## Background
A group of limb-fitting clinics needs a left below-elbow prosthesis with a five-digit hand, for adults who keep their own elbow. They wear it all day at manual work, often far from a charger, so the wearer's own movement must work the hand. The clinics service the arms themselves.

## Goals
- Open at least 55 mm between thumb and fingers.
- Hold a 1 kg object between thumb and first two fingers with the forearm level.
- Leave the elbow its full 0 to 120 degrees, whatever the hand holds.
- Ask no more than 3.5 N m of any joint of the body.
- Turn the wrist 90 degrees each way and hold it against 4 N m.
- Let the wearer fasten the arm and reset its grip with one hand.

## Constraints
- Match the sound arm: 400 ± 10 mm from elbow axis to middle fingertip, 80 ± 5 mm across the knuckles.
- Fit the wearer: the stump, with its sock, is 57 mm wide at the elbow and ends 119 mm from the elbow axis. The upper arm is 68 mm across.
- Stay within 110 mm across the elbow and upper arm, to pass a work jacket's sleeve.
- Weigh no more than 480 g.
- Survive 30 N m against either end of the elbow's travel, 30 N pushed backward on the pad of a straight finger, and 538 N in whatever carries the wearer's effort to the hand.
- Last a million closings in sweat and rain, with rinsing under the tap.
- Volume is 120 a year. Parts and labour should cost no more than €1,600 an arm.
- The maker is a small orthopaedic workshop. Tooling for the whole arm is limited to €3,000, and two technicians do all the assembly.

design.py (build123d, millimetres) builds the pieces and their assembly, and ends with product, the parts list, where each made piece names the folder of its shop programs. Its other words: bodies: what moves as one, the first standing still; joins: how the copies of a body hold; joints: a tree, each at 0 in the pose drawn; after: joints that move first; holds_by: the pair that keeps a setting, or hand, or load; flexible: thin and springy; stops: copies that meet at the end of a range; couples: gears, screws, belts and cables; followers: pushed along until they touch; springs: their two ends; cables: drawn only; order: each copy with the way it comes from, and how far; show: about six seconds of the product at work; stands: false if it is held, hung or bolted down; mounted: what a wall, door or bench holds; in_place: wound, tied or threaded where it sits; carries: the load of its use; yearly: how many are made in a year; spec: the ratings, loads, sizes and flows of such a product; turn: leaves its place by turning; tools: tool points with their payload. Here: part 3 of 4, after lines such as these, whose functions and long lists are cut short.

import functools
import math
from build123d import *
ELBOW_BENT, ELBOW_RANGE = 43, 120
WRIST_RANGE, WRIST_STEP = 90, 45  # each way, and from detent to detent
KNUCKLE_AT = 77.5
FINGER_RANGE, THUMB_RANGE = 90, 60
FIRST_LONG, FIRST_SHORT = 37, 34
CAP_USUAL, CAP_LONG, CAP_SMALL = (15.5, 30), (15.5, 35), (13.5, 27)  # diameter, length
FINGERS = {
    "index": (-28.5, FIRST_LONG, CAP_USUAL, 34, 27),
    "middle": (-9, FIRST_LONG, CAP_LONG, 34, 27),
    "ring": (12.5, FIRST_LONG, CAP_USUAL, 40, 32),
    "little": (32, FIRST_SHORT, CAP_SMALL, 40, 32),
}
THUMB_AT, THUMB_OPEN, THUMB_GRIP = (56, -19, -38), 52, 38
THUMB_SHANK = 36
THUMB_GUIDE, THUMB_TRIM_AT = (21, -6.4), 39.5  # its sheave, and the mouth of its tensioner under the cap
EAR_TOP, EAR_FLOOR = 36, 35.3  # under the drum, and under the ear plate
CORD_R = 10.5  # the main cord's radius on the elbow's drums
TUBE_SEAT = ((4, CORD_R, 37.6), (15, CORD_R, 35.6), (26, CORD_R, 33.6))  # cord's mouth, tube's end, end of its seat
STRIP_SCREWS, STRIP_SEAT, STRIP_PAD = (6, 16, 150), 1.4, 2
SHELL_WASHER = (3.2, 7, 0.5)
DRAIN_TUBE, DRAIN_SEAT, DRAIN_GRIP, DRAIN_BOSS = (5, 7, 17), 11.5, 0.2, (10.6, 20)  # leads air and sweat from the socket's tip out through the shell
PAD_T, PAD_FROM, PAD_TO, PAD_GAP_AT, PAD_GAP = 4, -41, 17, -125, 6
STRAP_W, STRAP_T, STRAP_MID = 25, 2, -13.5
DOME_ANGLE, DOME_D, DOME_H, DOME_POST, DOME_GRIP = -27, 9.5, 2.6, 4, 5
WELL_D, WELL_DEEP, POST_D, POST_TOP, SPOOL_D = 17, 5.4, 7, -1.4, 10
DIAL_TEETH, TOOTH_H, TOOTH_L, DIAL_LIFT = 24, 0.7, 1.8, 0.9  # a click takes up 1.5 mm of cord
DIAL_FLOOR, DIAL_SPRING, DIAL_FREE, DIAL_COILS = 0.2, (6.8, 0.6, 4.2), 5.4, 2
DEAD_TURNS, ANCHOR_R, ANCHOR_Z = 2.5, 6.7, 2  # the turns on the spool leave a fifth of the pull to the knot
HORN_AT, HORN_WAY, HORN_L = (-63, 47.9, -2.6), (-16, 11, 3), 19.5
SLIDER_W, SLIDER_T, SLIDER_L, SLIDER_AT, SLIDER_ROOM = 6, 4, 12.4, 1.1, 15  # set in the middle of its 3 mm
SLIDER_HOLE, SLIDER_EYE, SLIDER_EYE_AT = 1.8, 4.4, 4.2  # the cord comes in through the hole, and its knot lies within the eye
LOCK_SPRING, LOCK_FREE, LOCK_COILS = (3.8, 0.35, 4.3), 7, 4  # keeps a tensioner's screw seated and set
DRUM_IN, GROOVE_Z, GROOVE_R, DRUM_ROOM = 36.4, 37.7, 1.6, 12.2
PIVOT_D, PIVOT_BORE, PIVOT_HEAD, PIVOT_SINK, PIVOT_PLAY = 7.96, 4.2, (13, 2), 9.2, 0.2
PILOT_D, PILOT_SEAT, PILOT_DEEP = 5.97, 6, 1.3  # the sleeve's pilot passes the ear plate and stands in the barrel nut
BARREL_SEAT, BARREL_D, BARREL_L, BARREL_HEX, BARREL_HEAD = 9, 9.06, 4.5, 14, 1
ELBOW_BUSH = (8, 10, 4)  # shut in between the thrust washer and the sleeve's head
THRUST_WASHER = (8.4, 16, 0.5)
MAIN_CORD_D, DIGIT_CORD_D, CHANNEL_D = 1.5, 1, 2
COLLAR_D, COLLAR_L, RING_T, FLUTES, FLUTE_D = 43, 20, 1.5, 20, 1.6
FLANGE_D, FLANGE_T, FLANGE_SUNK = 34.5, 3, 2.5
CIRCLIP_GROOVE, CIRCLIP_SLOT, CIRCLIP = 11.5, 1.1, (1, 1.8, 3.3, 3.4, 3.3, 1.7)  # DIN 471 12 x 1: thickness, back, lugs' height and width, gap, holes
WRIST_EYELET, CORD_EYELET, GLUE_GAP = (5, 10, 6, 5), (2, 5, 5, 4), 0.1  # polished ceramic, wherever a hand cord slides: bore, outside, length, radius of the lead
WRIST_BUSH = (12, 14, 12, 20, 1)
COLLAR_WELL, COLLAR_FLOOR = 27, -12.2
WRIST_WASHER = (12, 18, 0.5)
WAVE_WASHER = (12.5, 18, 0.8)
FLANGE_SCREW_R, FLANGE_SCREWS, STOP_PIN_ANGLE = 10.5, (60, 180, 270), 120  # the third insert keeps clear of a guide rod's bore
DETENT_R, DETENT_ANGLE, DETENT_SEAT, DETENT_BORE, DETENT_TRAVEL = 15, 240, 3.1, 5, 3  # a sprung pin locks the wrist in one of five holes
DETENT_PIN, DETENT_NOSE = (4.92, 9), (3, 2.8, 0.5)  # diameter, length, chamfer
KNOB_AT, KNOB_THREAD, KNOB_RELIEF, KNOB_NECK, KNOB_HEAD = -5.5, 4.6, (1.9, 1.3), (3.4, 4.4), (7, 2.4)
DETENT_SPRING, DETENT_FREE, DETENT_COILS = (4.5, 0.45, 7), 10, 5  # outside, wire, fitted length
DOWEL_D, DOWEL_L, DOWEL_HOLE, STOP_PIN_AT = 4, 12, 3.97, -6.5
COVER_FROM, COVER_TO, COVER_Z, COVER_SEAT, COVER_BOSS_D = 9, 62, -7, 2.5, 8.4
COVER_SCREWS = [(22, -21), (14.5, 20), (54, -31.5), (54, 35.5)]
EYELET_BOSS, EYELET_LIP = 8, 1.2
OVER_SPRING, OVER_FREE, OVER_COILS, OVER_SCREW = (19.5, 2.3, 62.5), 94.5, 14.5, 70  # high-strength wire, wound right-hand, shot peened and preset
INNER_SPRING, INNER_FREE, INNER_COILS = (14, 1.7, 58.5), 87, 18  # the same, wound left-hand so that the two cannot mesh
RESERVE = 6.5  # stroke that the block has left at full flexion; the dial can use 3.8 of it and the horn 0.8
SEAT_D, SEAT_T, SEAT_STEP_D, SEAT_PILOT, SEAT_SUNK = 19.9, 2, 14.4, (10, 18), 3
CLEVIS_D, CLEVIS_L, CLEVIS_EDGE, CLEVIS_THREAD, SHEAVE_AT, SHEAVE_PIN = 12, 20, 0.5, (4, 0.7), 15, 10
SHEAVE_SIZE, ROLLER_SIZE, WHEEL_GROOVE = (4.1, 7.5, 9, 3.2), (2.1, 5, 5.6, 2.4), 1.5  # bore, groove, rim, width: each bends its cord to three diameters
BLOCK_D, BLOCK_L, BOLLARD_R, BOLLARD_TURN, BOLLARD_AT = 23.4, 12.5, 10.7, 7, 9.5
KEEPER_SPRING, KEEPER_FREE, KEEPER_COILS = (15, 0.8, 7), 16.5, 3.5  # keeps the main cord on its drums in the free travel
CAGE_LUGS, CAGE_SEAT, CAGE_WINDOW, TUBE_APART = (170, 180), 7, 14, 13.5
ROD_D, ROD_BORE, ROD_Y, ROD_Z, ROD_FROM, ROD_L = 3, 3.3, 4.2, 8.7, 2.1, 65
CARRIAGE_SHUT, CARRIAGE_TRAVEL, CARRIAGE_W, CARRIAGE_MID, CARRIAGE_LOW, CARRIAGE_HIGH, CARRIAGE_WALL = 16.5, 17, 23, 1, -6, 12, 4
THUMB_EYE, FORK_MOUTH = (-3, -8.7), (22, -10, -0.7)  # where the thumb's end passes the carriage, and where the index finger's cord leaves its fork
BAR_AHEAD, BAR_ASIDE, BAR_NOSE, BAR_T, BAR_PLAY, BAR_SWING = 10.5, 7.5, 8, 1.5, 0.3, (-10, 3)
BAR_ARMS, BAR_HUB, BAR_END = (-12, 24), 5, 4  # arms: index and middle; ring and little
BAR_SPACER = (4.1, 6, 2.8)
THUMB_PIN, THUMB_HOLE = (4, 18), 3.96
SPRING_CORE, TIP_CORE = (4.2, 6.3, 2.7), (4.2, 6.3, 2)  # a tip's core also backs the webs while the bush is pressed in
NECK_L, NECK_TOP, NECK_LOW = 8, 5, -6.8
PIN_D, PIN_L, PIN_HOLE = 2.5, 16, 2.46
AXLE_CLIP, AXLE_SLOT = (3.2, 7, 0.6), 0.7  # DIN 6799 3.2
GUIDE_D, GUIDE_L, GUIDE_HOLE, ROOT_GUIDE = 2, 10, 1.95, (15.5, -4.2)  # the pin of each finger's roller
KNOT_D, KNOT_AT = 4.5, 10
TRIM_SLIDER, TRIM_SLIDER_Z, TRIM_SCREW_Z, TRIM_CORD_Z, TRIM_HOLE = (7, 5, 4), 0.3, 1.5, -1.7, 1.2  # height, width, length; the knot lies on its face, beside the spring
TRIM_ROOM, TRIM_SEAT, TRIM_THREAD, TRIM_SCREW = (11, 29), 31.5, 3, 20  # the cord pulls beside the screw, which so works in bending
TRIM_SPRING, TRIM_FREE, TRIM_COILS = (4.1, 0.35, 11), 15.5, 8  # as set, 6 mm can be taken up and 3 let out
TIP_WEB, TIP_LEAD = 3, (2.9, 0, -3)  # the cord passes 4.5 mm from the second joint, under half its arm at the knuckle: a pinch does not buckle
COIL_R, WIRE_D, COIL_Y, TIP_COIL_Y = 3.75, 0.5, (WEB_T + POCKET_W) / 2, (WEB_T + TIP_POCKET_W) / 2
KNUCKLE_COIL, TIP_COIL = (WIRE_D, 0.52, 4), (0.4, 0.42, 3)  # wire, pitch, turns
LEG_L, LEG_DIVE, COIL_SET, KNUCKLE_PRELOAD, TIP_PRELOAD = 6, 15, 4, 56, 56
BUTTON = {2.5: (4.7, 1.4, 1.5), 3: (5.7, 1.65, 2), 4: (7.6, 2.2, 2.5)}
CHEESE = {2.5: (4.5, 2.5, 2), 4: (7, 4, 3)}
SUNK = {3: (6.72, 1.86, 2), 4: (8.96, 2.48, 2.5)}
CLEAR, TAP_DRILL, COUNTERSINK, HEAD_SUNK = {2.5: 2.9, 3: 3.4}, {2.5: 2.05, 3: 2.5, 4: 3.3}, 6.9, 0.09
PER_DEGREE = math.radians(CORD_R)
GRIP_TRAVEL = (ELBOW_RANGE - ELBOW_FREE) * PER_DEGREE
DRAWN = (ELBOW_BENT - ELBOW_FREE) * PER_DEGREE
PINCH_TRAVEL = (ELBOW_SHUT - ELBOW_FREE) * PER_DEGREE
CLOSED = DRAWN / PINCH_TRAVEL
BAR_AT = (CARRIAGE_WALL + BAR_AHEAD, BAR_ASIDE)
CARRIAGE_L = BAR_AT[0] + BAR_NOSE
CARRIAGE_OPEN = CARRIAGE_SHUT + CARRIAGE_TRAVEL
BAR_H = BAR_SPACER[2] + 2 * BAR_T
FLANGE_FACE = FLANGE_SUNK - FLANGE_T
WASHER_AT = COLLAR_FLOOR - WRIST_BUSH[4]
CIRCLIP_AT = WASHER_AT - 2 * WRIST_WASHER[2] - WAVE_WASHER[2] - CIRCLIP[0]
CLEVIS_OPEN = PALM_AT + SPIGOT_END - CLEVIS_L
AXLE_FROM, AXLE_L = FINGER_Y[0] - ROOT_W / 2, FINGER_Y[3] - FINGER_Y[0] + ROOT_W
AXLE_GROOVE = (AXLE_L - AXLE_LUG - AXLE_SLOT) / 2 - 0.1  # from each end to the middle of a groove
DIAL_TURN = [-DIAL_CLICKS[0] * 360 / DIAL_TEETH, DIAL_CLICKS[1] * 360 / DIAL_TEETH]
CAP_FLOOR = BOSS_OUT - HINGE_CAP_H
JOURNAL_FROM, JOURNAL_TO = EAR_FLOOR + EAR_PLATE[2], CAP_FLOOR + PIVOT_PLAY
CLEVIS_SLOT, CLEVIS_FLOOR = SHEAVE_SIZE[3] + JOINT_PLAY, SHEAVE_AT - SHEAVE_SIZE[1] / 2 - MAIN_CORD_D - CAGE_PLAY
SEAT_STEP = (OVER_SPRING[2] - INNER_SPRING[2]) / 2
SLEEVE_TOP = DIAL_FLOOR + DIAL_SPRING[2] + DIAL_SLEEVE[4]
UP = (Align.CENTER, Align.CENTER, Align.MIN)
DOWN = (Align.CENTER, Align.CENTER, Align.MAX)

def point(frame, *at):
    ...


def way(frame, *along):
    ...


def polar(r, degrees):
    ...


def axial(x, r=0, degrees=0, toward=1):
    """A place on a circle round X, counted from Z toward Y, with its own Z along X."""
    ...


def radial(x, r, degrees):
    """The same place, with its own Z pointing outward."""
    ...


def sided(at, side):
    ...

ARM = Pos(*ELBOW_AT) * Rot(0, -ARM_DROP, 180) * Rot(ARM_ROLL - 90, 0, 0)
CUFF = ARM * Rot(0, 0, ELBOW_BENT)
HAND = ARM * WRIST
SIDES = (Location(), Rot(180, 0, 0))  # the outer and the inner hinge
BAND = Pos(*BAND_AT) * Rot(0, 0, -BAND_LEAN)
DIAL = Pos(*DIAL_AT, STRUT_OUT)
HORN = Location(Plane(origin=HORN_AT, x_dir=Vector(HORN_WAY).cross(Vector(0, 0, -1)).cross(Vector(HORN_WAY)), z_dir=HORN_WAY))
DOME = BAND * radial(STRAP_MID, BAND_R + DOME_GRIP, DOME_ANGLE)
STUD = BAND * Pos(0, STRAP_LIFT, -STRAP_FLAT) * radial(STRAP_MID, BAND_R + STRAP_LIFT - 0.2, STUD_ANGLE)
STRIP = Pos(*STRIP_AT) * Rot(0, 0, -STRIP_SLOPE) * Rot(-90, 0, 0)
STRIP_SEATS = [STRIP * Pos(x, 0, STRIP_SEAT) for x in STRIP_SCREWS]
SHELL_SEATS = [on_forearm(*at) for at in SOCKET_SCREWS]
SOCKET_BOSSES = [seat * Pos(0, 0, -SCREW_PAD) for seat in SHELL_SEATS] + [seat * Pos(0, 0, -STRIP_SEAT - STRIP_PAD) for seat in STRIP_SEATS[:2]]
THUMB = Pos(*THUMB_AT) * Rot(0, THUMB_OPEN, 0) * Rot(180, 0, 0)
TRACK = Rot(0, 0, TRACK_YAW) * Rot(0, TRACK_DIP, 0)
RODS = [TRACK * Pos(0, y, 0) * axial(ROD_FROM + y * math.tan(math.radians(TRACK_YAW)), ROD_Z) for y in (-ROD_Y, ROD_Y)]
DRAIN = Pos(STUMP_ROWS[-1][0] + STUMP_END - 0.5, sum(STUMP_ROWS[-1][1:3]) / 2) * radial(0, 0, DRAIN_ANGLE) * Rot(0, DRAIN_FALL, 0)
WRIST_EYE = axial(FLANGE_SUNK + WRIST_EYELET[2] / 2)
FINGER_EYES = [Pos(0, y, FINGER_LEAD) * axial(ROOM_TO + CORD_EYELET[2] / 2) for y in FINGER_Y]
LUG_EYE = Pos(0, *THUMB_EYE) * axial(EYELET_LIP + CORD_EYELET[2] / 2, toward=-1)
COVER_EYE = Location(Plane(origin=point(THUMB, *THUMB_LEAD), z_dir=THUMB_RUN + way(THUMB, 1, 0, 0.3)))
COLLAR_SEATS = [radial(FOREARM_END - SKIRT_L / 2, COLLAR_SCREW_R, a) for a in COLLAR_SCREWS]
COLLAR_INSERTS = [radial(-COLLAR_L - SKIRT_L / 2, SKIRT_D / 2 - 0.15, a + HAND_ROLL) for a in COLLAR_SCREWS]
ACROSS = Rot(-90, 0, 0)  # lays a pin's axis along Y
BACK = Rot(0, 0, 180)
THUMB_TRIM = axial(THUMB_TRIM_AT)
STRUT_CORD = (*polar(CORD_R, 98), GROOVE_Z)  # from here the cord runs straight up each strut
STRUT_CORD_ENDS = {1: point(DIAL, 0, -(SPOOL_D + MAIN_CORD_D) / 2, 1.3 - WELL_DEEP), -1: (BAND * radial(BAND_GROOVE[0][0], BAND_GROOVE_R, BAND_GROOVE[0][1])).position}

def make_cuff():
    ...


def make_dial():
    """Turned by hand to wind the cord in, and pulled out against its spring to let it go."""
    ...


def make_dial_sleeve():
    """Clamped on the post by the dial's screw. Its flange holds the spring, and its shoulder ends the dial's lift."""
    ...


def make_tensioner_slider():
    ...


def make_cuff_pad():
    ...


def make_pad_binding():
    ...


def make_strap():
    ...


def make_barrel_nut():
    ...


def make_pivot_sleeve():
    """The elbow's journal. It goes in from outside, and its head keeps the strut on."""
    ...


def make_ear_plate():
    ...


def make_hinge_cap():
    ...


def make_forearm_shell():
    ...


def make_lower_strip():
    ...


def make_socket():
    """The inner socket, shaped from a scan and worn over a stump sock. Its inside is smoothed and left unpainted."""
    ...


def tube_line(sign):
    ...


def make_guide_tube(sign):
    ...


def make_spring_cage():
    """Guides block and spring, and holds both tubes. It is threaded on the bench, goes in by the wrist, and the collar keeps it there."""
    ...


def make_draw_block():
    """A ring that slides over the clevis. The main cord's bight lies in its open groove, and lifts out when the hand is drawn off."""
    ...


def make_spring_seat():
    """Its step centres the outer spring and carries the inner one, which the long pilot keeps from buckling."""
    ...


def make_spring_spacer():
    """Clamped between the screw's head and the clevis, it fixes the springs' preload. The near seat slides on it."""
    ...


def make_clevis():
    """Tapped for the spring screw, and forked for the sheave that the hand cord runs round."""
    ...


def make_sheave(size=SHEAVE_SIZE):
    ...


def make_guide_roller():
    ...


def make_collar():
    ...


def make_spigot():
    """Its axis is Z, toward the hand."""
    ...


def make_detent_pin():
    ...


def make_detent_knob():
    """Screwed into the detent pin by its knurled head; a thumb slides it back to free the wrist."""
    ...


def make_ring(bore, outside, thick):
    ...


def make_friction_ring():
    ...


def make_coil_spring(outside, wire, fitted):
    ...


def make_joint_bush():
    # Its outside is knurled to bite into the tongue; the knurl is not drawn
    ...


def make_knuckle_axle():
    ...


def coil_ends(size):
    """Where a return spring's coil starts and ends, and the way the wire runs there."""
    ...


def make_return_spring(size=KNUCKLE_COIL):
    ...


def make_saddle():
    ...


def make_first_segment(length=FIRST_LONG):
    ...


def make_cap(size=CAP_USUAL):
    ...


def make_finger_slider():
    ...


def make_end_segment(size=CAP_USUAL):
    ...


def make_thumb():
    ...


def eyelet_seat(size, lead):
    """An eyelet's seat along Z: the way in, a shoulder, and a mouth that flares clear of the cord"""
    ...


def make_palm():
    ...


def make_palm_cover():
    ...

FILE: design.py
# ---------------------------------------------------------------- Balancer
def make_carriage():
    """A fork for the bar. The hand cord's two knots lie ahead of its rear wall and of the lug below that."""
    bore = DOWEL_D + 0.2
    with BuildPart() as carriage:
        with BuildSketch(Plane.YZ):
            with Locations((CARRIAGE_MID, (CARRIAGE_LOW + CARRIAGE_HIGH) / 2)):
                RectangleRounded(CARRIAGE_W, CARRIAGE_HIGH - CARRIAGE_LOW, 1.5)
            with Locations((-ROD_Y, ROD_Z), (ROD_Y, ROD_Z)):
                Circle(ROD_BORE / 2, mode=Mode.SUBTRACT)
        extrude(amount=CARRIAGE_L)
        with BuildSketch():
            with Locations((0, CARRIAGE_MID)):
                RectangleRounded(CARRIAGE_L, CARRIAGE_W + 0.2, 3, align=(Align.MIN, Align.CENTER))
        extrude(amount=20, both=True, mode=Mode.INTERSECT)
        with BuildSketch(Plane.YZ):
            SlotCenterPoint((THUMB_EYE[0], CARRIAGE_LOW), THUMB_EYE, EYELET_BOSS)
        extrude(amount=EYELET_LIP + CORD_EYELET[2], dir=(1, 0, 0))
        with Locations(LUG_EYE):
            add(eyelet_seat(CORD_EYELET, 1), mode=Mode.SUBTRACT)
        with Locations((CARRIAGE_WALL, 0, 0)):
            Box(CARRIAGE_L, 2 * CARRIAGE_W, BAR_H + 2 * BAR_PLAY, align=(Align.MIN, Align.CENTER, Align.CENTER), mode=Mode.SUBTRACT)
        with Locations(axial(0, toward=-1)):
            CounterSinkHole(CHANNEL_D / 2, CHANNEL_D, CARRIAGE_WALL + 1, 40)
        short = math.degrees((bore - DOWEL_D) / 2 / -BAR_ARMS[0])
        with BuildSketch(Plane.XY.offset(DOWEL_L / 2 + 0.2)):  # the bar's pivot, and the slot whose ends stop its post
            with Locations(BAR_AT):
                Circle(bore / 2)
            with BuildLine(mode=Mode.PRIVATE):
                arc = CenterArc(BAR_AT, -BAR_ARMS[0], 270 + BAR_SWING[0] + short, BAR_SWING[1] - BAR_SWING[0] - 2 * short)
            SlotArc(arc, bore)
        extrude(amount=-DOWEL_L - 1, mode=Mode.SUBTRACT)
    return carriage.part


def bar_outline():
    with BuildSketch() as bar:
        for end in BAR_ARMS:
            lean = math.degrees(math.asin((BAR_HUB - BAR_END) / end))
            (hx, hy), (ex, ey) = polar(BAR_HUB, lean), polar(BAR_END, lean)
            corners = [(hx, hy), (ex, end + ey), (-ex, end + ey), (-hx, hy)]
            Polygon(*(corners if end > 0 else corners[::-1]), align=None)
            with Locations((0, end)):
                Circle(BAR_END)
        Circle(BAR_HUB)
    return bar.sketch


def make_bar_plate():
    with BuildPart() as plate:
        extrude(bar_outline(), amount=BAR_T)
        with Locations(*((0, y) for y in (0, *BAR_ARMS))):
            Hole(DOWEL_HOLE / 2)
    return plate.part


def make_guide_rod():
    return make_dowel(ROD_D, ROD_L)


# ---------------------------------------------------------------- Standard parts
def key_socket(across, top, deep):
    with BuildPart() as socket:
        with BuildSketch(Plane.XY.offset(top)):
            RegularPolygon(across / 2, 6, major_radius=False)
        extrude(amount=-deep)
    return socket.part


def make_button_screw(d, length):
    head, high, key = BUTTON[d]
    with BuildPart() as screw:
        with BuildSketch(Plane.XZ):
            with BuildLine():
                Polyline((0.21 * head, high), (0, high), (0, -length), (0.38 * d, -length), (d / 2, 0.12 * d - length), (d / 2, 0), (head / 2, 0), (head / 2, 0.15 * high))
                RadiusArc((head / 2, 0.15 * high), (0.21 * head, high), -0.6 * head)
            make_face()
        revolve(axis=Axis.Z)
        add(key_socket(key, high, 0.65 * high), mode=Mode.SUBTRACT)
    return screw.part


def make_cap_screw(d, length):
    head, high, key = CHEESE[d]
    with BuildPart() as screw:
        Cylinder(head / 2, high, align=UP)
        Cylinder(d / 2, length, align=DOWN)
        chamfer([screw.edges().sort_by(Axis.Z)[k] for k in (0, -1)], 0.1 * d)
        add(key_socket(key, high, 0.5 * high), mode=Mode.SUBTRACT)
    return screw.part


def make_countersunk_screw(d=3, length=8):
    head, high, key = SUNK[d]
    with BuildPart() as screw:
        with BuildSketch(Plane.XZ):
            Polygon((0, -length), (0.4 * d, -length), (d / 2, 0.1 * d - length), (d / 2, -high), (head / 2, 0), (0, 0), align=None)
        revolve(axis=Axis.Z)
        add(key_socket(key, 0, 0.4 * d), mode=Mode.SUBTRACT)
    return screw.part


def make_eyelet(bore, outside, length, bend):
    with BuildPart() as eyelet:
        with BuildSketch(Plane.XZ):
            Rectangle(outside / 2, length, align=(Align.MIN, Align.CENTER))
            with Locations((bore / 2 + bend, 0)):
                Circle(bend, mode=Mode.INTERSECT)
        revolve(axis=Axis.Z)
    return eyelet.part


def make_insert(d, length):
    with BuildPart() as insert:
        Cylinder((d + 1) / 2, length, align=DOWN)
        Hole(d / 2)
    return insert.part


def make_dowel(d, length):
    with BuildPart() as pin:
        Cylinder(d / 2, length, align=UP)
        chamfer(pin.edges().filter_by(GeomType.CIRCLE), 0.1 * d)
    return pin.part


def make_flanged_bush(bore, outside, length, flange, thick):
    with BuildPart() as bush:
        Cylinder(outside / 2, length - thick, align=DOWN)
        chamfer(bush.edges().sort_by(Axis.Z)[0], 0.3)
        Cylinder(flange / 2, thick, align=UP)
        Hole(bore / 2)
    return bush.part


def make_circlip():
    thick, back, lug, wide, gap, hole = CIRCLIP
    inner, across = CIRCLIP_GROOVE / 2, (gap + wide) / 2
    with BuildPart() as clip:
        with BuildSketch():
            with Locations((0, 0.2 * back)):
                Circle(inner + 0.8 * back)
            with Locations((-across, -0.6 * inner), (across, -0.6 * inner)):
                Rectangle(wide, inner + lug, align=(Align.CENTER, Align.MAX))
            Circle(inner + lug, mode=Mode.INTERSECT)
            Circle(inner, mode=Mode.SUBTRACT)
            Rectangle(gap, inner + 2 * lug, align=(Align.CENTER, Align.MAX), mode=Mode.SUBTRACT)
            with Locations(*((x, -math.sqrt((inner + lug - hole) ** 2 - across**2)) for x in (-across, across))):
                Circle(hole / 2, mode=Mode.SUBTRACT)
        extrude(amount=thick)
    return clip.part


def make_axle_clip():
    groove, outside, thick = AXLE_CLIP
    with BuildPart() as clip:
        with BuildSketch():
            Circle(outside / 2)
            Circle(groove / 2, mode=Mode.SUBTRACT)
            Rectangle(outside, 0.84 * groove, align=(Align.MIN, Align.CENTER), mode=Mode.SUBTRACT)
        extrude(amount=thick)
    return clip.part


def make_strap_screw():
    with BuildPart() as screw:
        with BuildSketch(Plane.XZ):
            with BuildLine():
                Polyline((DOME_D / 2, 0), (1.5, 0), (1.5, -4), (0, -4), (0, DOME_H))
                TangentArc((0, DOME_H), (DOME_D / 2, 0), tangent=(1, 0))
            make_face()
        revolve(axis=Axis.Z)
    return screw.part


def make_strap_post():
    with BuildPart() as post:
        Cylinder(DOME_D / 2, 1, align=DOWN)
        fillet(post.edges().sort_by(Axis.Z)[0], 0.7)
        Cylinder(DOME_POST / 2, 4.5, align=UP)
        Cylinder(3 / 2, 4.5, align=UP, mode=Mode.SUBTRACT)
        with Locations((0, 0, -1)):
            Box(DOME_D, 0.9, 1, mode=Mode.SUBTRACT)
    return post.part


def make_strap_stud():
    with BuildPart() as stud:
        Cylinder(3 / 2, 3, align=DOWN)
        Cylinder(3.8 / 2, 3.5, align=UP)
        with Locations((0, 0, 2.4)):
            Cylinder(6 / 2, 2.6, align=UP)
        fillet(stud.edges().filter_by(GeomType.CIRCLE).group_by(SortBy.RADIUS)[-1], 1)
    return stud.part


# ---------------------------------------------------------------- Where everything sits
HINGES = [ARM * side for side in SIDES]
KNUCKLES = [HAND * Pos(KNUCKLE_AT, finger[0], 0) for finger in FINGERS.values()]
FIRSTS = [at * Rot(0, CLOSED * finger[3], 0) for at, finger in zip(KNUCKLES, FINGERS.values())]
MIDDLES = [at * Pos(finger[1], 0, 0) for at, finger in zip(FIRSTS, FINGERS.values())]
ENDS = [at * Rot(0, CLOSED * finger[4], 0) for at, finger in zip(MIDDLES, FINGERS.values())]
THUMB_SET = HAND * THUMB * Rot(0, CLOSED * THUMB_GRIP, 0)
PIVOTS = [*KNUCKLES, *MIDDLES, HAND * THUMB]
GRIP_ANGLES = [*(finger[3] for finger in FINGERS.values()), *(finger[4] for finger in FINGERS.values()), THUMB_GRIP]
COIL_SIZES, COIL_PLACES = zip(*[(KNUCKLE_COIL, COIL_Y)] * len(KNUCKLES), *[(TIP_COIL, TIP_COIL_Y)] * len(MIDDLES), (KNUCKLE_COIL, COIL_Y))
COILS = [at * Rot(0, CLOSED * angle / 2, 0) * Pos(0, y, 0) * Rot(90, 0, 0) for at, angle, aside in zip(PIVOTS, GRIP_ANGLES, COIL_PLACES) for y in (-aside, aside)]
KNUCKLE_COILS, TIP_COILS = [*COILS[:8], *COILS[16:]], COILS[8:16]
GUIDES = [at * Pos(x, 0, z) for at, (x, z) in zip([*FIRSTS, THUMB_SET], [ROOT_GUIDE] * 4 + [THUMB_GUIDE])]
TRIMMED = (0, 2)  # the fingers that carry their loop's tensioner
TRIM_AT = TRIM_ROOM[1] - TRIM_SPRING[2]
AXLE = HAND * Pos(KNUCKLE_AT, AXLE_FROM, 0) * ACROSS
CARRIAGE = HAND * TRACK * Pos(CARRIAGE_OPEN - DRAWN, 0, 0)
BAR = CARRIAGE * Pos(*BAR_AT) * Rot(0, 0, CLOSED * BAR_SWING[1])
BLOCK = ARM * Pos(CLEVIS_OPEN - DRAWN, 0, 0)
CLEVIS = BLOCK * axial(0)
SHEAVE = BLOCK * Pos(SHEAVE_AT, 0, 0)
SEATS = [BLOCK * axial(-SEAT_T, toward=-1), BLOCK * axial(-SEAT_T - OVER_SPRING[2])]
DETENT = HAND * axial(FLANGE_FACE, DETENT_R, DETENT_ANGLE)
KNOB = HAND * radial(FLANGE_FACE + KNOB_AT, DETENT_R + DETENT_PIN[0] / 2, DETENT_ANGLE) * SIDES[1]
TENSIONERS = [CUFF * HORN, THUMB_SET * THUMB_TRIM]
COVER_HOLES = [HAND * Pos(*at, COVER_Z) * SIDES[1] for at in COVER_SCREWS]

if __name__ == "__main__":
    first, end, cap, coil, bush = make_first_segment(), make_end_segment(), make_cap(), make_return_spring(), make_joint_bush()
    saddle, pivot_pin, guide_pin, tip_coil = make_saddle(), make_dowel(PIN_D, PIN_L), make_dowel(GUIDE_D, GUIDE_L), make_return_spring(TIP_COIL)
    insert, small_insert, small_screw, shell_screw = make_insert(3, 4), make_insert(2.5, 4), make_button_screw(2.5, 6), make_button_screw(3, 6)
    assembly = Compound(children=[
        CUFF * make_cuff(),  # Cuff-1
        CUFF * BAND * Rot(-PAD_GAP_AT, 0, 0) * make_cuff_pad(),  # Cuff pad-1
        *[CUFF * BAND * Rot(-PAD_GAP_AT, 0, 0) * at * make_pad_binding() for at in (Pos(PAD_TO, 0, 0), Pos(PAD_FROM, 0, 0) * BACK)],  # Pad binding
        CUFF * BAND * Pos(STRAP_MID, 0, 0) * make_strap(),  # Strap-1
        CUFF * DOME * make_strap_screw(),  # Strap screw-1
        CUFF * DOME * Pos(0, 0, -DOME_GRIP) * make_strap_post(),  # Strap post-1
        CUFF * STUD * make_strap_stud(),  # Strap stud-1
        CUFF * STUD * make_insert(3, 3),  # Stud insert-1
        CUFF * DIAL * make_dial(),  # Dial-1
        CUFF * DIAL * Pos(0, 0, DIAL_FLOOR) * make_coil_spring(*DIAL_SPRING),  # Dial spring-1
        CUFF * DIAL * Pos(0, 0, SLEEVE_TOP) * SIDES[1] * make_dial_sleeve(),  # Dial sleeve-1
        CUFF * DIAL * Pos(0, 0, SLEEVE_TOP) * make_button_screw(2.5, 10),  # Dial screw-1
        *[at * Pos(0, 0, SLIDER_AT) * make_tensioner_slider() for at in TENSIONERS],  # Tensioner slider
        *[at * Pos(0, 0, HORN_L) * make_cap_screw(2.5, 10) for at in TENSIONERS],  # Tensioner screw
        *[at * Pos(0, 0, SLIDER_AT + SLIDER_L) * make_coil_spring(*LOCK_SPRING) for at in TENSIONERS],  # Tensioner spring
        *[at * Pos(0, 0, EAR_FLOOR - BARREL_L) * make_barrel_nut() for at in HINGES],  # Barrel nut
        *[at * Pos(0, 0, EAR_FLOOR) * make_ear_plate() for at in HINGES],  # Ear plate
        *[at * Pos(0, 0, JOURNAL_FROM) * make_ring(*THRUST_WASHER) for at in HINGES],  # Thrust washer
        *[at * Pos(0, 0, CAP_FLOOR - ELBOW_BUSH[2]) * make_ring(*ELBOW_BUSH) for at in HINGES],  # Elbow bush
        *[at * Pos(0, 0, JOURNAL_TO) * SIDES[1] * make_pivot_sleeve() for at in HINGES],  # Pivot sleeve
        *[at * Pos(0, 0, JOURNAL_TO + PIVOT_HEAD[1] - (PIVOT_SINK - SUNK[4][0]) / 2) * make_countersunk_screw(4, 12) for at in HINGES],  # Elbow screw
        *[CUFF * side * Pos(0, 0, CAP_FLOOR) * make_hinge_cap() for side in SIDES],  # Hinge cap
        ARM * make_forearm_shell(),  # Forearm shell-1
        ARM * make_socket(),  # Socket-1
        ARM * DRAIN * Pos(0, 0, DRAIN_SEAT) * make_ring(*DRAIN_TUBE),  # Drain tube-1
        ARM * STRIP * make_lower_strip(),  # Lower strip-1
        ARM * make_guide_tube(1),  # Outer guide tube-1
        ARM * make_guide_tube(-1),  # Inner guide tube-1
        *[ARM * at * make_ring(*SHELL_WASHER) for at in SHELL_SEATS],  # Shell washer
        *[ARM * at * Pos(0, 0, SHELL_WASHER[2]) * shell_screw for at in SHELL_SEATS],  # Shell screw
        *[ARM * at * shell_screw for at in STRIP_SEATS],  # Strip screw
        *[ARM * at * make_insert(3, 3) for at in SOCKET_BOSSES],  # Socket insert
        ARM * STRIP * Pos(STRIP_SCREWS[2], 0, 0) * insert,  # Insert-1
        *[HAND * at * insert for at in COLLAR_INSERTS],  # Insert
        *[HAND * axial(FLANGE_SUNK, FLANGE_SCREW_R, a, -1) * insert for a in FLANGE_SCREWS],  # Insert
        ARM * make_spring_cage(),  # Spring cage-1
        BLOCK * make_draw_block(),  # Draw block-1
        CLEVIS * make_coil_spring(*KEEPER_SPRING),  # Keeper spring-1
        *[at * make_spring_seat() for at in SEATS],  # Spring seat
        SEATS[1] * make_coil_spring(*OVER_SPRING),  # Overtravel spring-1
        SEATS[1] * Pos(0, 0, SEAT_STEP) * make_coil_spring(*INNER_SPRING),  # Inner overtravel spring-1
        SEATS[1] * Pos(0, 0, SEAT_SUNK - SEAT_T) * SIDES[1] * make_cap_screw(4, OVER_SCREW),  # Spring screw-1
        SEATS[1] * Pos(0, 0, SEAT_SUNK - SEAT_T) * make_spring_spacer(),  # Spring spacer-1
        CLEVIS * make_clevis(),  # Clevis-1
        *[at * make_sheave() for at in (SHEAVE, GUIDES[4] * ACROSS)],  # Sheave
        *[at * Pos(0, 0, -SHEAVE_PIN / 2) * make_dowel(DOWEL_D, SHEAVE_PIN) for at in (SHEAVE, GUIDES[4] * ACROSS)],  # Sheave pin
        HAND * make_collar(),  # Collar-1
        *[ARM * at * Pos(0, 0, -HEAD_SUNK) * make_countersunk_screw() for at in COLLAR_SEATS],  # Collar screw
        HAND * axial(COLLAR_FLOOR, toward=-1) * make_flanged_bush(*WRIST_BUSH),  # Wrist bush-1
        HAND * axial(-RING_T) * make_friction_ring(),  # Friction ring-1
        DETENT * Pos(0, 0, -DETENT_PIN[1] - DETENT_SPRING[2]) * make_coil_spring(*DETENT_SPRING),  # Detent spring-1
        DETENT * make_detent_pin(),  # Detent pin-1
        KNOB * make_detent_knob(),  # Detent knob-1
        HAND * axial(0) * make_spigot(),  # Spigot-1
        HAND * axial(STOP_PIN_AT, FLANGE_SCREW_R, STOP_PIN_ANGLE) * make_dowel(DOWEL_D, DOWEL_L),  # Stop pin-1
        *[HAND * axial(FLANGE_FACE + HEAD_SUNK, FLANGE_SCREW_R, a, -1) * make_countersunk_screw() for a in FLANGE_SCREWS],  # Flange screw
        *[HAND * at * make_ring(*WRIST_WASHER) for at in (axial(WASHER_AT, toward=-1), axial(CIRCLIP_AT + CIRCLIP[0]))],  # Wrist washer
        HAND * axial(WASHER_AT - WRIST_WASHER[2], toward=-1) * make_ring(*WAVE_WASHER),  # Wave washer-1
        HAND * axial(CIRCLIP_AT) * make_circlip(),  # Wrist circlip-1
        HAND * make_palm(),  # Palm-1
        HAND * make_palm_cover(),  # Palm cover-1
        *[at * small_insert for at in (*COVER_HOLES, CUFF * DIAL * Pos(0, 0, POST_TOP))],  # Small insert
        *[at * Pos(0, 0, COVER_SEAT) * small_screw for at in COVER_HOLES],  # Small screw
        *[HAND * at * make_guide_rod() for at in RODS],  # Guide rod
        CARRIAGE * make_carriage(),  # Carriage-1
        HAND * WRIST_EYE * make_eyelet(*WRIST_EYELET),  # Wrist eyelet-1
        *[at * make_eyelet(*CORD_EYELET) for at in (*(HAND * eye for eye in FINGER_EYES), HAND * COVER_EYE, CARRIAGE * LUG_EYE)],  # Cord eyelet
        *[BAR * Pos(0, 0, z) * make_bar_plate() for z in (-BAR_H / 2, BAR_H / 2 - BAR_T)],  # Bar plate
        *[BAR * Pos(0, y, -BAR_SPACER[2] / 2) * make_ring(*BAR_SPACER) for y in (0, *BAR_ARMS)],  # Bar spacer
        BAR * Pos(0, 0, -DOWEL_L / 2) * make_dowel(DOWEL_D, DOWEL_L),  # Bar pivot-1
        BAR * Pos(0, BAR_ARMS[1], -DOWEL_L / 4) * make_dowel(DOWEL_D, DOWEL_L / 2),  # Bar pin-1
        BAR * Pos(0, BAR_ARMS[0], -DOWEL_L / 2) * make_dowel(DOWEL_D, DOWEL_L),  # Cord post-1
        *[at * first for at in FIRSTS[:3]],  # First segment
        FIRSTS[3] * make_first_segment(FIRST_SHORT),  # Short first segment-1
        *[ENDS[k] * end for k in (0, 2)],  # End segment
        ENDS[1] * make_end_segment(CAP_LONG),  # Long end segment-1
        ENDS[3] * make_end_segment(CAP_SMALL),  # Small end segment-1
        *[ENDS[k] * axial(TRIM_AT) * make_finger_slider() for k in TRIMMED],  # Finger slider
        *[ENDS[k] * axial(TRIM_AT, TRIM_SCREW_Z) * make_coil_spring(*TRIM_SPRING) for k in TRIMMED],  # Trim spring
        *[ENDS[k] * axial(TRIM_SEAT, TRIM_SCREW_Z) * make_button_screw(TRIM_THREAD, TRIM_SCREW) for k in TRIMMED],  # Trim screw
        THUMB_SET * make_thumb(),  # Thumb-1
        *[at * cap for at in (ENDS[0] * axial(NECK_L), ENDS[2] * axial(NECK_L), THUMB_SET * axial(THUMB_SHANK))],  # Cap
        ENDS[1] * axial(NECK_L) * make_cap(CAP_LONG),  # Long cap-1
        ENDS[3] * axial(NECK_L) * make_cap(CAP_SMALL),  # Small cap-1
        *[at * saddle for at in ENDS],  # Saddle
        AXLE * make_knuckle_axle(),  # Knuckle axle-1
        *[AXLE * Pos(0, 0, z - AXLE_CLIP[2] / 2) * Rot(0, 0, 90) * make_axle_clip() for z in (AXLE_GROOVE, AXLE_L - AXLE_GROOVE)],  # Axle clip
        *[at * ACROSS * bush for at in PIVOTS[4:8]],  # Joint bush
        *[at * ACROSS * Pos(0, 0, -PIN_L / 2) * pivot_pin for at in PIVOTS[4:8]],  # Pivot pin
        PIVOTS[8] * ACROSS * Pos(0, 0, -THUMB_PIN[1] / 2) * make_dowel(*THUMB_PIN),  # Thumb pin-1
        *[at * ACROSS * Pos(0, 0, -GUIDE_L / 2) * guide_pin for at in GUIDES[:4]],  # Guide pin
        *[at * ACROSS * make_guide_roller() for at in GUIDES[:4]],  # Guide roller
        *[at * coil for at in KNUCKLE_COILS],  # Knuckle spring
        *[at * tip_coil for at in TIP_COILS],  # Tip spring
        *[at * Pos(0, 0, -SPRING_CORE[2] / 2) * make_ring(*SPRING_CORE) for at in KNUCKLE_COILS],  # Spring core
        *[at * Pos(0, 0, -TIP_CORE[2] / 2) * make_ring(*TIP_CORE) for at in TIP_COILS],  # Tip spring core
    ])


# ---------------------------------------------------------------- The product
def copies(name, *numbers):
    return [f"{name}-{n}" for n in numbers]


def put(names, frame, along, travel):
    return {"put": [names] if isinstance(names, str) else names, "from": way(frame, *along), "travel": travel}


def slip(name, frame, *moves):
    return {"put": [name], "path": [point(frame, *move) - frame.position for move in moves]}


def cord(d, *stations):
    """A braided cord through (body, place) stations."""
    spans = [[a, *((a[0], a[1] + (b[1] - a[1]) * t) for t in (0.15, 0.85) if a[0] == b[0] and (b[1] - a[1]).length > 25)] for a, b in zip(stations, stations[1:])]
    stations = [*(station for span in spans for station in span), stations[-1]]
    places = [at for _, at in stations]
    ways = [(b - a).normalized() for a, b in zip(places, places[1:])]
    return {"d": d, "finish": "black braided polyethylene", "through": [[body, at, (ways[max(k - 1, 0)] + ways[min(k, len(ways) - 1)]).normalized()] for k, (body, at) in enumerate(stations)]}


X, Y, Z = Vector(1, 0, 0), Vector(0, 1, 0), Vector(0, 0, 1)
FIRST_NAMES = [*copies("First segment", 1, 2, 3), "Short first segment-1"]
END_NAMES = ["End segment-1", "Long end segment-1", "End segment-2", "Small end segment-1"]
CAP_NAMES = ["Cap-1", "Long cap-1", "Cap-2", "Small cap-1"]
# Each digit joint: its name, the body and piece before it, the body and piece after it
DIGIT_JOINTS = [*((f"{name} knuckle", "palm", "Palm-1", f"{name} first", FIRST_NAMES[k]) for k, name in enumerate(FINGERS)),
                *((f"{name} second joint", f"{name} first", FIRST_NAMES[k], f"{name} end", END_NAMES[k]) for k, name in enumerate(FINGERS)),
                ("thumb flexion", "palm", "Palm cover-1", "thumb", "Thumb-1")]
DIGIT_RANGES = [[-CLOSED * angle, full - CLOSED * angle] for angle, full in zip(GRIP_ANGLES, [FINGER_RANGE] * 8 + [THUMB_RANGE])]
SPRING_NAMES = [*copies("Knuckle spring", *range(1, 9)), *copies("Tip spring", *range(1, 9)), *copies("Knuckle spring", 9, 10)]
CORE_NAMES = [*copies("Spring core", *range(1, 9)), *copies("Tip spring core", *range(1, 9)), *copies("Spring core", 9, 10)]
ELBOW_ENDS = [-ELBOW_BENT, ELBOW_RANGE - ELBOW_BENT]
PULL_ENDS = [-DRAWN, GRIP_TRAVEL + RESERVE - DRAWN]
GRIP_ENDS = [-DRAWN, CARRIAGE_TRAVEL - DRAWN]
BAR_ENDS = [a - CLOSED * BAR_SWING[1] for a in BAR_SWING]
LEG_TIPS = [[at + run * sign * LEG_L for (at, run), sign in zip(coil_ends(size), (-1, 1))] for size in COIL_SIZES]
LEG_WAY = Vector(polar(1, LEG_DIVE)[0], 0, -polar(1, LEG_DIVE)[1])
HOOD_WAY = X + Z


def spring_step(k, frame):
    return put([*SPRING_NAMES[2 * k:2 * k + 2], *CORE_NAMES[2 * k:2 * k + 2]], frame, (LEG_WAY.X, 0, -LEG_WAY.Z), 16)


def finger_steps(k):
    return [{"put": [END_NAMES[k]]},
            spring_step(k + 4, ENDS[k] * BACK),
            put(f"Saddle-{k + 1}", ENDS[k], Z, 14), put(f"Joint bush-{k + 1}", ENDS[k], -Y, 12),
            put(FIRST_NAMES[k], MIDDLES[k] * BACK, LEG_WAY, 20),
            put(f"Guide roller-{k + 1}", FIRSTS[k], -Z, 8), put([f"Pivot pin-{k + 1}", f"Guide pin-{k + 1}"], FIRSTS[k], -Y, 18),
            *(step for n, finger in enumerate(TRIMMED, 1) if finger == k
              for step in (put(f"Finger slider-{n}", ENDS[k], Z, 12), put(f"Trim spring-{n}", ENDS[k], Z, 10), put(f"Trim screw-{n}", ENDS[k], X, 26)))]


def over_wheel(k, size, d):
    """The cord's bend in the groove of a digit's roller, toward the fingertip."""
    return [point(GUIDES[k] * Rot(0, a, 0), 0, 0, (size[1] + d) / 2) for a in (-30, -15, 0)]


def via_eyelet(body, eye, before, after):
    """The cord's bend through an eyelet, on its way between two places."""
    ends = [(at - eye.position).normalized() * (CORD_EYELET[2] / 2) for at in (before, after)]
    return [(body, eye.position + step) for step in (ends[0], (ends[0] + ends[1]) / 4, ends[1])]

def finger_cord(k, post):
    """From the knot in a fingertip back to the palm's room, and toward its post on the bar."""
    name, wheel = list(FINGERS)[k], over_wheel(k, ROLLER_SIZE, DIGIT_CORD_D)
    knot = [(TRIM_AT + 1, 0, TRIM_CORD_Z), (TRIM_ROOM[0], 0, TRIM_CORD_Z - 0.2)] if k in TRIMMED else [(NECK_L + KNOT_AT, 0, 0)]
    return [*((f"{name} end", point(ENDS[k], *at)) for at in (*knot, (TIP_LEAD[0] + 1, 0, TIP_LEAD[2] - 0.3))),
            *((f"{name} first", at) for at in (point(MIDDLES[k], -0.4, 0, -TIP_WEB - DIGIT_CORD_D / 2), *wheel[::-1])),
            *via_eyelet("palm", HAND * FINGER_EYES[k], wheel[0], round_post(post, 110 if k % 2 else 250)[0][1])[1:]]


def round_post(arm, *angles):
    return [("balance bar", point(BAR * Pos(0, arm), *polar((BAR_SPACER[1] + DIGIT_CORD_D) / 2, a))) for a in angles]


def on_spool():
    """From the knot in the dial, round its spool."""
    count, low = round(8 * DEAD_TURNS), 1.3 - WELL_DEEP
    turns = [(*polar((SPOOL_D + MAIN_CORD_D) / 2, 90 + 45 * k), -0.6 + (low + 0.6) * k / count) for k in range(2, count)]
    return [("dial", point(CUFF * DIAL, *at)) for at in ((4, ANCHOR_R - 1, ANCHOR_Z), (-3, ANCHOR_R - 1, ANCHOR_Z), (*polar(ANCHOR_R - 0.5, 135), 0), *turns)]


def main_cord(sign):
    """From the top of one strut, round its drum and through its tube to the draw block."""
    line = tube_line(sign)
    bend = [(BOLLARD_AT - BOLLARD_TURN + x, BOLLARD_TURN + y) for x, y in (polar(BOLLARD_TURN, a) for a in (-90, -45, 0))] + [(BOLLARD_AT, BOLLARD_R - 0.4)]
    return [("cuff", point(CUFF, *STRUT_CORD_ENDS[sign])), ("cuff", point(CUFF, *sided(STRUT_CORD, sign))), *(("forearm", point(ARM, *sided(at, sign))) for at in ((0, CORD_R, GROOVE_Z), TUBE_SEAT[0])),
            *(("forearm", point(ARM, *(line @ (k / 14)))) for k in range(15)), ("forearm", point(ARM, CAGE_LUGS[1], 0, sign * TUBE_APART)),
            *(("draw block", point(BLOCK, x, y, sign * math.sqrt(BOLLARD_R**2 - y**2))) for x, y in bend)]


def hand_cord():
    """From its knot in the carriage through the wrist, round the sheave, and back through the eyelets of wrist, carriage and cover to the thumb's tensioner."""
    wheel, lug, cover = over_wheel(4, SHEAVE_SIZE, MAIN_CORD_D), CARRIAGE * LUG_EYE, HAND * COVER_EYE
    bight = [point(SHEAVE, *polar((SHEAVE_SIZE[1] + MAIN_CORD_D) / 2, a)) for a in range(90, 271, 30)]
    return [*(("carriage", point(CARRIAGE, x, 0, 0)) for x in (CARRIAGE_WALL + 2, 0)), *via_eyelet("palm", HAND * Pos(0, 0.5, 0.2) * WRIST_EYE, CARRIAGE.position, bight[0]),
            *(("clevis", at) for at in bight), *via_eyelet("palm", HAND * Pos(0, -0.8, -0.7) * WRIST_EYE, bight[-1], lug.position),
            *via_eyelet("carriage", lug, (HAND * WRIST_EYE).position, cover.position), *via_eyelet("palm", cover, lug.position, wheel[0]),
            *(("thumb", at) for at in wheel), *(("thumb", point(TENSIONERS[1], 0, 0, SLIDER_AT + z)) for z in (0, SLIDER_EYE_AT))]


def made(material, finish, *names, **more):
    return {name: {"folder": name.lower().replace(" ", "_"), "material": material, "finish": finish, **more} for name in names}


def thread(male, d, pitch, start, end):
    return [{"male": male, "d": d, "pitch": pitch, "from": [0, 0, start], "to": [0, 0, end]}]


GUIDE_TUBE = {"bought": "PTFE tube 3 x 2, cut to 164", "material": "PTFE", "finish": "white plastic", "grams": 1.4, "flexible": True}

product = {
    "name": "Body-powered below-elbow prosthesis, left",
    "yearly": 120,
    "pieces": {
        **made("PA12", "gloss black paint", "Cuff", "Dial", "Hinge cap", "Forearm shell", "Socket", "Lower strip", "Collar", "Palm", "Palm cover", "First segment", "Short first segment", "Thumb"),
        **made("PA12", "black plastic", "End segment", "Long end segment", "Small end segment", "Carriage", "Draw block", "Spring cage", "Spring seat"),
        **made("silicone", "black rubber", "Cap", "Long cap", "Small cap"),
        **made("brass C360", "brass", "Joint bush", "Bar spacer", "Sheave", "Guide roller"),
        **made("brass C360", "brass", "Finger slider", threads=[{"male": False, "d": TRIM_THREAD, "pitch": 0.5, "from": [-TRIM_SCREW_Z, 0, 0], "to": [-TRIM_SCREW_Z, 0, -TRIM_SLIDER[2]]}]),
        **made("brass C360", "brass", "Tensioner slider", threads=thread(False, 2.5, 0.45, SLIDER_L, SLIDER_EYE_AT + SLIDER_EYE / 2)),
        **made("stainless steel 303", "stainless steel", "Barrel nut", threads=thread(False, 4, 0.7, BARREL_L - PILOT_DEEP, 0)),
        **made("stainless steel 303", "stainless steel", "Detent pin", threads=[{"male": False, "d": 2.5, "pitch": 0.45, "from": [-DETENT_PIN[0] / 2, 0, KNOB_AT], "to": [DETENT_PIN[0] / 2, 0, KNOB_AT]}]),
        **made("stainless steel 303", "stainless steel", "Detent knob", threads=thread(True, 2.5, 0.45, KNOB_THREAD, KNOB_RELIEF[1])),
        **made("stainless steel 303", "stainless steel", "Pivot sleeve"),
        **made("stainless steel 304", "stainless steel", "Saddle", "Ear plate"),
        **made("stainless spring steel 301", "stainless steel", "Knuckle spring", "Tip spring", flexible=True),
        **made("stainless steel 304", "stainless steel", "Keeper spring", "Detent spring", "Tensioner spring", "Trim spring", "Dial spring", "Overtravel spring", "Inner overtravel spring"),
        **made("aluminium 6061-T6", "aluminium", "Bar plate", "Spring spacer"),
        **made("aluminium 6061-T6", "black anodised aluminium", "Knuckle axle", "Dial sleeve", "Spigot"),
        **made("aluminium 6061-T6", "black anodised aluminium", "Clevis", threads=thread(False, *CLEVIS_THREAD, 0, CLEVIS_FLOOR)),
        **made("acetal (POM)", "black plastic", "Friction ring"),
        **made("foam", "black fabric", "Cuff pad"),
        **made("leather", "gloss black plastic", "Strap"),
        "Pad binding": {"bought": "elastic binding tape 16 wide, cut to 225", "material": "fabric", "finish": "black fabric", "grams": 0.8},
        "Strap screw": {"bought": "Chicago screw M3 x 4, plain dome head 9.5", "material": "brass", "finish": "gloss black paint", "grams": 1.1, "threads": thread(True, 3, 0.5, 0, -4)},
        "Strap post": {"bought": "Chicago post M3, 4 x 4.5, slotted head 9.5", "material": "brass", "finish": "nickel", "grams": 0.8, "threads": thread(False, 3, 0.5, 4.5, 0)},
        "Strap stud": {"bought": "screw-in button stud M3, head 6", "material": "brass", "finish": "nickel", "grams": 1, "threads": thread(True, 3, 0.5, 0, -3)},
        "Outer guide tube": GUIDE_TUBE,
        "Inner guide tube": GUIDE_TUBE,
        "Drain tube": {"bought": "silicone tube 7 x 5, cut to 17", "material": "silicone", "finish": "black rubber", "grams": 0.37},
        "Cord eyelet": {"bought": "polished alumina thread eyelet 2 x 5 x 5, lead radius 4", "material": "ceramic", "finish": "black plastic", "grams": 0.28},
        "Wrist eyelet": {"bought": "polished alumina thread eyelet 5 x 10 x 6, lead radius 5", "material": "ceramic", "finish": "black plastic", "grams": 1.25},
        "Spring core": {"bought": "nylon spacer 4.2 x 6.3 x 2.7", "material": "PA6", "finish": "black plastic", "grams": 0.055},
        "Tip spring core": {"bought": "nylon spacer 4.2 x 6.3 x 2", "material": "PA6", "finish": "black plastic", "grams": 0.04},
        "Thrust washer": {"bought": "PTFE thrust washer 8.4 x 16 x 0.5", "material": "PTFE", "finish": "white plastic", "grams": 0.16},
        "Elbow bush": {"bought": "plain bush 8 x 10 x 4, plastic", "material": "filled pa6 with solid lubricant", "finish": "dark grey plastic", "grams": 0.16},
        "Wrist bush": {"bought": "flanged plain bush 12 x 14 x 12, flange 20, plastic", "material": "filled pa6 with solid lubricant", "finish": "dark grey plastic", "grams": 0.94},
        "Wave washer": {"bought": "wave spring washer 12.5 x 18 x 0.2, three waves, 1.6 high when free, 30 N at 0.8", "material": "stainless spring steel 301", "finish": "stainless steel", "grams": 0.21},
        "Wrist washer": {"bought": "shim ring 12 x 18 x 0.5, DIN 988", "material": "stainless steel 304", "finish": "stainless steel", "grams": 0.56},
        "Wrist circlip": {"bought": "shaft circlip DIN 471 12 x 1, groove 11.5 x 1.1", "material": "stainless spring steel 301", "finish": "stainless steel", "grams": 0.5, "flexible": True},
        "Axle clip": {"bought": "DIN6799 3.2", "finish": "blackened stainless steel", "flexible": True},
        # The pins' knurls, which bite into the sintered cheeks, are not drawn
        **{name: {"bought": size, "material": "stainless steel 420", "finish": "stainless steel", "grams": grams} for name, (size, grams) in {
            "Pivot pin": ("hardened pin 2.5 x 16, one end knurled", 0.6), "Guide pin": ("hardened pin 2 x 10, one end knurled", 0.24),
            "Thumb pin": ("hardened pin 4 x 18, one end knurled", 1.74), "Guide rod": ("hardened and ground shaft 3 x 65", 3.55)}.items()},
        **{name: {"bought": size, "finish": "stainless steel"} for name, size in {
            "Elbow screw": "ISO10642 M4x12", "Trim screw": "ISO7380 M3x20", "Shell screw": "ISO7380 M3x6", "Shell washer": "ISO7089 M3", "Strip screw": "ISO7380 M3x6",
            "Small screw": "ISO7380 M2.5x6", "Dial screw": "ISO7380 M2.5x10", "Tensioner screw": "ISO4762 M2.5x10", "Collar screw": "ISO10642 M3x8", "Flange screw": "ISO10642 M3x8",
            "Spring screw": "ISO4762 M4x70", "Sheave pin": "ISO2338 4x10",
            "Stop pin": "ISO2338 4x12", "Bar pivot": "ISO2338 4x12", "Cord post": "ISO2338 4x12", "Bar pin": "ISO2338 4x6"}.items()},
        **{name: {"bought": size} for name, size in {"Insert": "INSERT M3x4", "Socket insert": "INSERT M3x3", "Stud insert": "INSERT M3x3", "Small insert": "INSERT M2.5x4"}.items()},
    },
    "bodies": {
        "cuff": ["Cuff-1"],
        "dial": ["Dial-1"],
        "forearm": ["Forearm shell-1", "Socket-1", "Drain tube-1", "Lower strip-1", "Outer guide tube-1", "Inner guide tube-1", "Spring cage-1", "Collar-1", "Wrist bush-1", "Friction ring-1", "Detent spring-1",
                    *(copy for name in ("Barrel nut", "Ear plate", "Thrust washer", "Pivot sleeve", "Elbow screw") for copy in copies(name, 1, 2)),
                    *(copy for name in ("Shell screw", "Shell washer", "Strip screw", "Collar screw") for copy in copies(name, 1, 2, 3)),
                    *copies("Socket insert", *range(1, 6)), *copies("Insert", 1, 2, 3, 4)],
        "draw block": ["Draw block-1"],
        "spring seat": ["Spring seat-1", "Keeper spring-1", "Overtravel spring-1", "Inner overtravel spring-1"],
        "clevis": ["Clevis-1", "Sheave pin-1", "Sheave-1", "Spring screw-1", "Spring spacer-1", "Spring seat-2"],
        "detent pin": ["Detent pin-1", "Detent knob-1"],
        "palm": ["Palm-1", "Palm cover-1", "Spigot-1", "Stop pin-1", *copies("Wrist washer", 1, 2), "Wave washer-1", "Wrist circlip-1", *copies("Flange screw", 1, 2, 3),
                 *copies("Insert", 5, 6, 7), *copies("Small insert", 1, 2, 3, 4), *copies("Small screw", 1, 2, 3, 4), *copies("Guide rod", 1, 2),
                 "Knuckle axle-1", *copies("Axle clip", 1, 2), "Wrist eyelet-1", *copies("Cord eyelet", *range(1, 6)), *copies("Knuckle spring", *range(1, 11)), *copies("Spring core", *range(1, 11))],
        "carriage": ["Carriage-1", "Cord eyelet-6"],
        "balance bar": [*copies("Bar plate", 1, 2), *copies("Bar spacer", 1, 2, 3), "Bar pivot-1", "Bar pin-1", "Cord post-1"],
        **{f"{name} first": [FIRST_NAMES[k], f"Pivot pin-{k + 1}", f"Guide pin-{k + 1}", f"Guide roller-{k + 1}", *copies("Tip spring", 2 * k + 1, 2 * k + 2)] for k, name in enumerate(FINGERS)},
        **{f"{name} end": [END_NAMES[k], CAP_NAMES[k], f"Saddle-{k + 1}", f"Joint bush-{k + 1}", *copies("Tip spring core", 2 * k + 1, 2 * k + 2),
                           *(f"{piece}-{TRIMMED.index(k) + 1}" for piece in ("Finger slider", "Trim spring", "Trim screw") if k in TRIMMED)] for k, name in enumerate(FINGERS)},
        "thumb": ["Thumb-1", "Cap-3", "Thumb pin-1", "Sheave-2", "Sheave pin-2", "Tensioner slider-2", "Tensioner screw-2", "Tensioner spring-2"],
    },
    # The inserts are melted in, not pressed; the elbow screws, the spring screw, the detent's knob and the bar's three pins are set with locking compound
    # The pad's adhesive peels off, and the caps roll off their beads, for a change of pad or cord.
    "joins": [
        ["Cuff pad-1", "Cuff-1", "glue"], ["Sheave pin-1", "Clevis-1", "press"], ["Wrist bush-1", "Collar-1", "press"],
        ["Sheave pin-2", "Thumb-1", "press"], ["Thumb pin-1", "Thumb-1", "press"], ["Drain tube-1", "Socket-1", "press"], ["Wrist eyelet-1", "Palm-1", "glue"],
        *([f"Cord eyelet-{k + 1}", host, "glue"] for k, host in enumerate(["Palm-1"] * 4 + ["Palm cover-1", "Carriage-1"])),
        ["Stop pin-1", "Spigot-1", "press"], ["Wrist circlip-1", "Spigot-1", "snap"], ["Stud insert-1", "Cuff-1", "press"],
        *([f"{name}-{n}", host, how] for n in (1, 2) for name, host, how in (
            ("Pad binding", "Cuff pad-1", "sew"), ("Elbow bush", "Cuff-1", "press"), ("Hinge cap", "Cuff-1", "snap"), ("Barrel nut", "Forearm shell-1", "press"), ("Axle clip", "Knuckle axle-1", "snap"))),
        *([insert_name, "Socket-1", "press"] for insert_name in copies("Socket insert", *range(1, 6))),
        *([f"Insert-{k + 1}", host, "press"] for k, host in enumerate(["Forearm shell-1"] + ["Collar-1"] * 3 + ["Palm-1"] * 3)),
        *([f"Small insert-{k + 1}", host, "press"] for k, host in enumerate(["Palm-1"] * 4 + ["Cuff-1"])),
        *([pin, f"Bar plate-{n}", "press"] for n in (1, 2) for pin in ("Bar pivot-1", "Bar pin-1", "Cord post-1")),
        *([f"{name}-{k + 1}", host, "press"] for name, hosts in (("Guide pin", FIRST_NAMES), ("Pivot pin", FIRST_NAMES), ("Joint bush", END_NAMES)) for k, host in enumerate(hosts)),
        *([f"Joint bush-{k + 1}", f"Saddle-{k + 1}", "press"] for k in range(4)),
        *([cap_name, host, "snap"] for cap_name, host in zip([*CAP_NAMES, "Cap-3"], [*END_NAMES, "Thumb-1"])),
    ],
    # The elbow is held and moved by the wearer's own arm, not by a hand. The four tensioners are the fitter's settings and stand as set; sheaves and rollers idle on their pins and have no joints
    "joints": [
        {"name": "elbow", "type": "hinge", "on": "cuff", "moves": "forearm", "at": ARM.position, "axis": way(ARM, *-Z), "range": ELBOW_ENDS, "holds_by": "hand"},
        {"name": "dial", "type": "turn-slide", "on": "cuff", "moves": "dial", "at": (CUFF * DIAL).position, "axis": way(CUFF, *Z), "range": {"slide": [0, DIAL_LIFT], "turn": DIAL_TURN},
         "after": {"dial.slide": DIAL_LIFT}, "holds_by": ["Dial-1", "Cuff-1"]},
        {"name": "wrist roll", "type": "hinge", "on": "forearm", "moves": "palm", "at": HAND.position, "axis": way(HAND, *X), "range": [-WRIST_RANGE, WRIST_RANGE],
         "after": {"wrist detent": DETENT_TRAVEL}, "holds_by": ["Detent pin-1", "Spigot-1"]},
        {"name": "wrist detent", "type": "slide", "on": "forearm", "moves": "detent pin", "at": DETENT.position, "axis": way(HAND, *-X), "range": [0, DETENT_TRAVEL]},
        {"name": "draw", "type": "slide", "on": "forearm", "moves": "draw block", "at": BLOCK.position, "axis": way(ARM, *-X), "range": [ELBOW_ENDS[0] * PER_DEGREE, PULL_ENDS[1]]},
        {"name": "take-up", "type": "slide", "on": "forearm", "moves": "spring seat", "at": BLOCK.position, "axis": way(ARM, *-X), "range": PULL_ENDS},
        {"name": "pull", "type": "slide", "on": "forearm", "moves": "clevis", "at": BLOCK.position, "axis": way(ARM, *-X), "range": [-DRAWN, PINCH_TRAVEL - DRAWN]},
        {"name": "grip", "type": "slide", "on": "palm", "moves": "carriage", "at": point(CARRIAGE, 0, 0, ROD_Z), "axis": way(CARRIAGE, *-X), "range": GRIP_ENDS},
        {"name": "balance", "type": "hinge", "on": "carriage", "moves": "balance bar", "at": BAR.position, "axis": way(BAR, *Z), "range": BAR_ENDS},
        *({"name": name, "type": "hinge", "on": on, "moves": moves, "at": at.position, "axis": way(at, *Y), "range": ends} for (name, on, _, moves, _), at, ends in zip(DIGIT_JOINTS, PIVOTS, DIGIT_RANGES)),
    ],
    "stops": [
        *({"joint": "elbow", "at": at, "between": ["Forearm shell-1", "Cuff-1"]} for at in ELBOW_ENDS),
        *({"joint": "wrist roll", "at": at, "between": ["Stop pin-1", "Collar-1"]} for at in (-WRIST_RANGE, WRIST_RANGE)),
        {"joint": "wrist detent", "at": 0, "between": ["Detent pin-1", "Spigot-1"]}, {"joint": "wrist detent", "at": DETENT_TRAVEL, "between": ["Detent knob-1", "Collar-1"]},
        {"joint": "dial.slide", "at": 0, "between": ["Dial-1", "Cuff-1"]}, {"joint": "dial.slide", "at": DIAL_LIFT, "between": ["Dial-1", "Dial sleeve-1"]},
        *({"joint": "dial.turn", "at": at, "between": ["Dial-1", "Cuff-1"]} for at in DIAL_TURN),
        {"joint": "draw", "at": PULL_ENDS[1], "between": ["Draw block-1", "Spring cage-1"]}, {"joint": "pull", "at": PULL_ENDS[0], "between": ["Clevis-1", "Spigot-1"]},
        *({"joint": "balance", "at": at, "between": ["Cord post-1", "Carriage-1"]} for at in BAR_ENDS),
        *({"joint": "grip", "at": at, "between": ["Carriage-1", "Palm-1"]} for at in GRIP_ENDS),
        *({"joint": name, "at": at, "between": [after, before]} for (name, _, before, _, after), ends in zip(DIGIT_JOINTS, DIGIT_RANGES) for at in ends),
    ],
    # The elbow winds the main cord. After the free travel the clevis draws carriage and thumb; within its swing the bar shares the pull between the finger pairs, and on its stop it gives all to the pinch.
    # The empty hand pinches at 75 degrees, with 12 N by 90 and 14 N at 120 after friction. Bar and digits really find their own balance; their ratios lead evenly to that pose
    "couples": [
        {"follows": "draw", "drive": "elbow", "ratio": PER_DEGREE, "cable": True},
        {"follows": "grip", "drive": "pull", "ratio": 1, "cable": True},
        {"follows": "balance", "drive": "grip", "ratio": BAR_SWING[1] / PINCH_TRAVEL, "cable": True},
        *({"follows": joint[0], "drive": "balance", "ratio": angle / BAR_SWING[1], "cable": True} for joint, angle in zip(DIGIT_JOINTS[:8], GRIP_ANGLES)),
        {"follows": "thumb flexion", "drive": "pull", "ratio": THUMB_GRIP / PINCH_TRAVEL, "cable": True},
    ],
    # The clevis goes with the spring's seat until the fingertips meet; from there the seat goes on alone and squeezes the springs.
    # The clevis has the range of the empty hand; round a thin handle it has room to follow the seat further
    "followers": [{"joint": "take-up", "between": ["Spring seat-1", "Draw block-1"], "toward": -1},
                  {"joint": "pull", "between": ["Clevis-1", "Spring seat-1"], "toward": 1}],
    "springs": [
        *({"copy": SPRING_NAMES[k], "from": [DIGIT_JOINTS[k // 2][1], point(at, *LEG_TIPS[k // 2][1])], "to": [DIGIT_JOINTS[k // 2][3], point(at, *LEG_TIPS[k // 2][0])]} for k, at in enumerate(COILS)),
        {"copy": "Keeper spring-1", "from": ["spring seat", BLOCK.position], "to": ["draw block", point(BLOCK, KEEPER_SPRING[2], 0, 0)]},
        {"copy": "Overtravel spring-1", "from": ["clevis", SEATS[1].position], "to": ["spring seat", SEATS[0].position]},
        {"copy": "Inner overtravel spring-1", "from": ["clevis", point(SEATS[1], 0, 0, SEAT_STEP)], "to": ["spring seat", point(SEATS[0], 0, 0, SEAT_STEP)]},
        {"copy": "Dial spring-1", "from": ["cuff", point(CUFF * DIAL, 0, 0, DIAL_FLOOR + DIAL_SPRING[2])], "to": ["dial", point(CUFF * DIAL, 0, 0, DIAL_FLOOR)]},
        *({"copy": f"Tensioner spring-{k + 1}", "from": [body, point(at, 0, 0, SLIDER_AT + SLIDER_L)], "to": [body, point(at, 0, 0, SLIDER_AT + SLIDER_L + LOCK_SPRING[2])]}
          for k, (body, at) in enumerate(zip(("cuff", "thumb"), TENSIONERS))),
        *({"copy": f"Trim spring-{n}", "from": [body, point(ENDS[k], TRIM_AT, 0, TRIM_SCREW_Z)], "to": [body, point(ENDS[k], TRIM_ROOM[1], 0, TRIM_SCREW_Z)]}
          for n, (k, body) in enumerate(zip(TRIMMED, ("index end", "ring end")), 1)),
        {"copy": "Detent spring-1", "from": ["forearm", point(DETENT, 0, 0, -DETENT_PIN[1] - DETENT_SPRING[2])], "to": ["detent pin", point(DETENT, 0, 0, -DETENT_PIN[1])]},
    ],
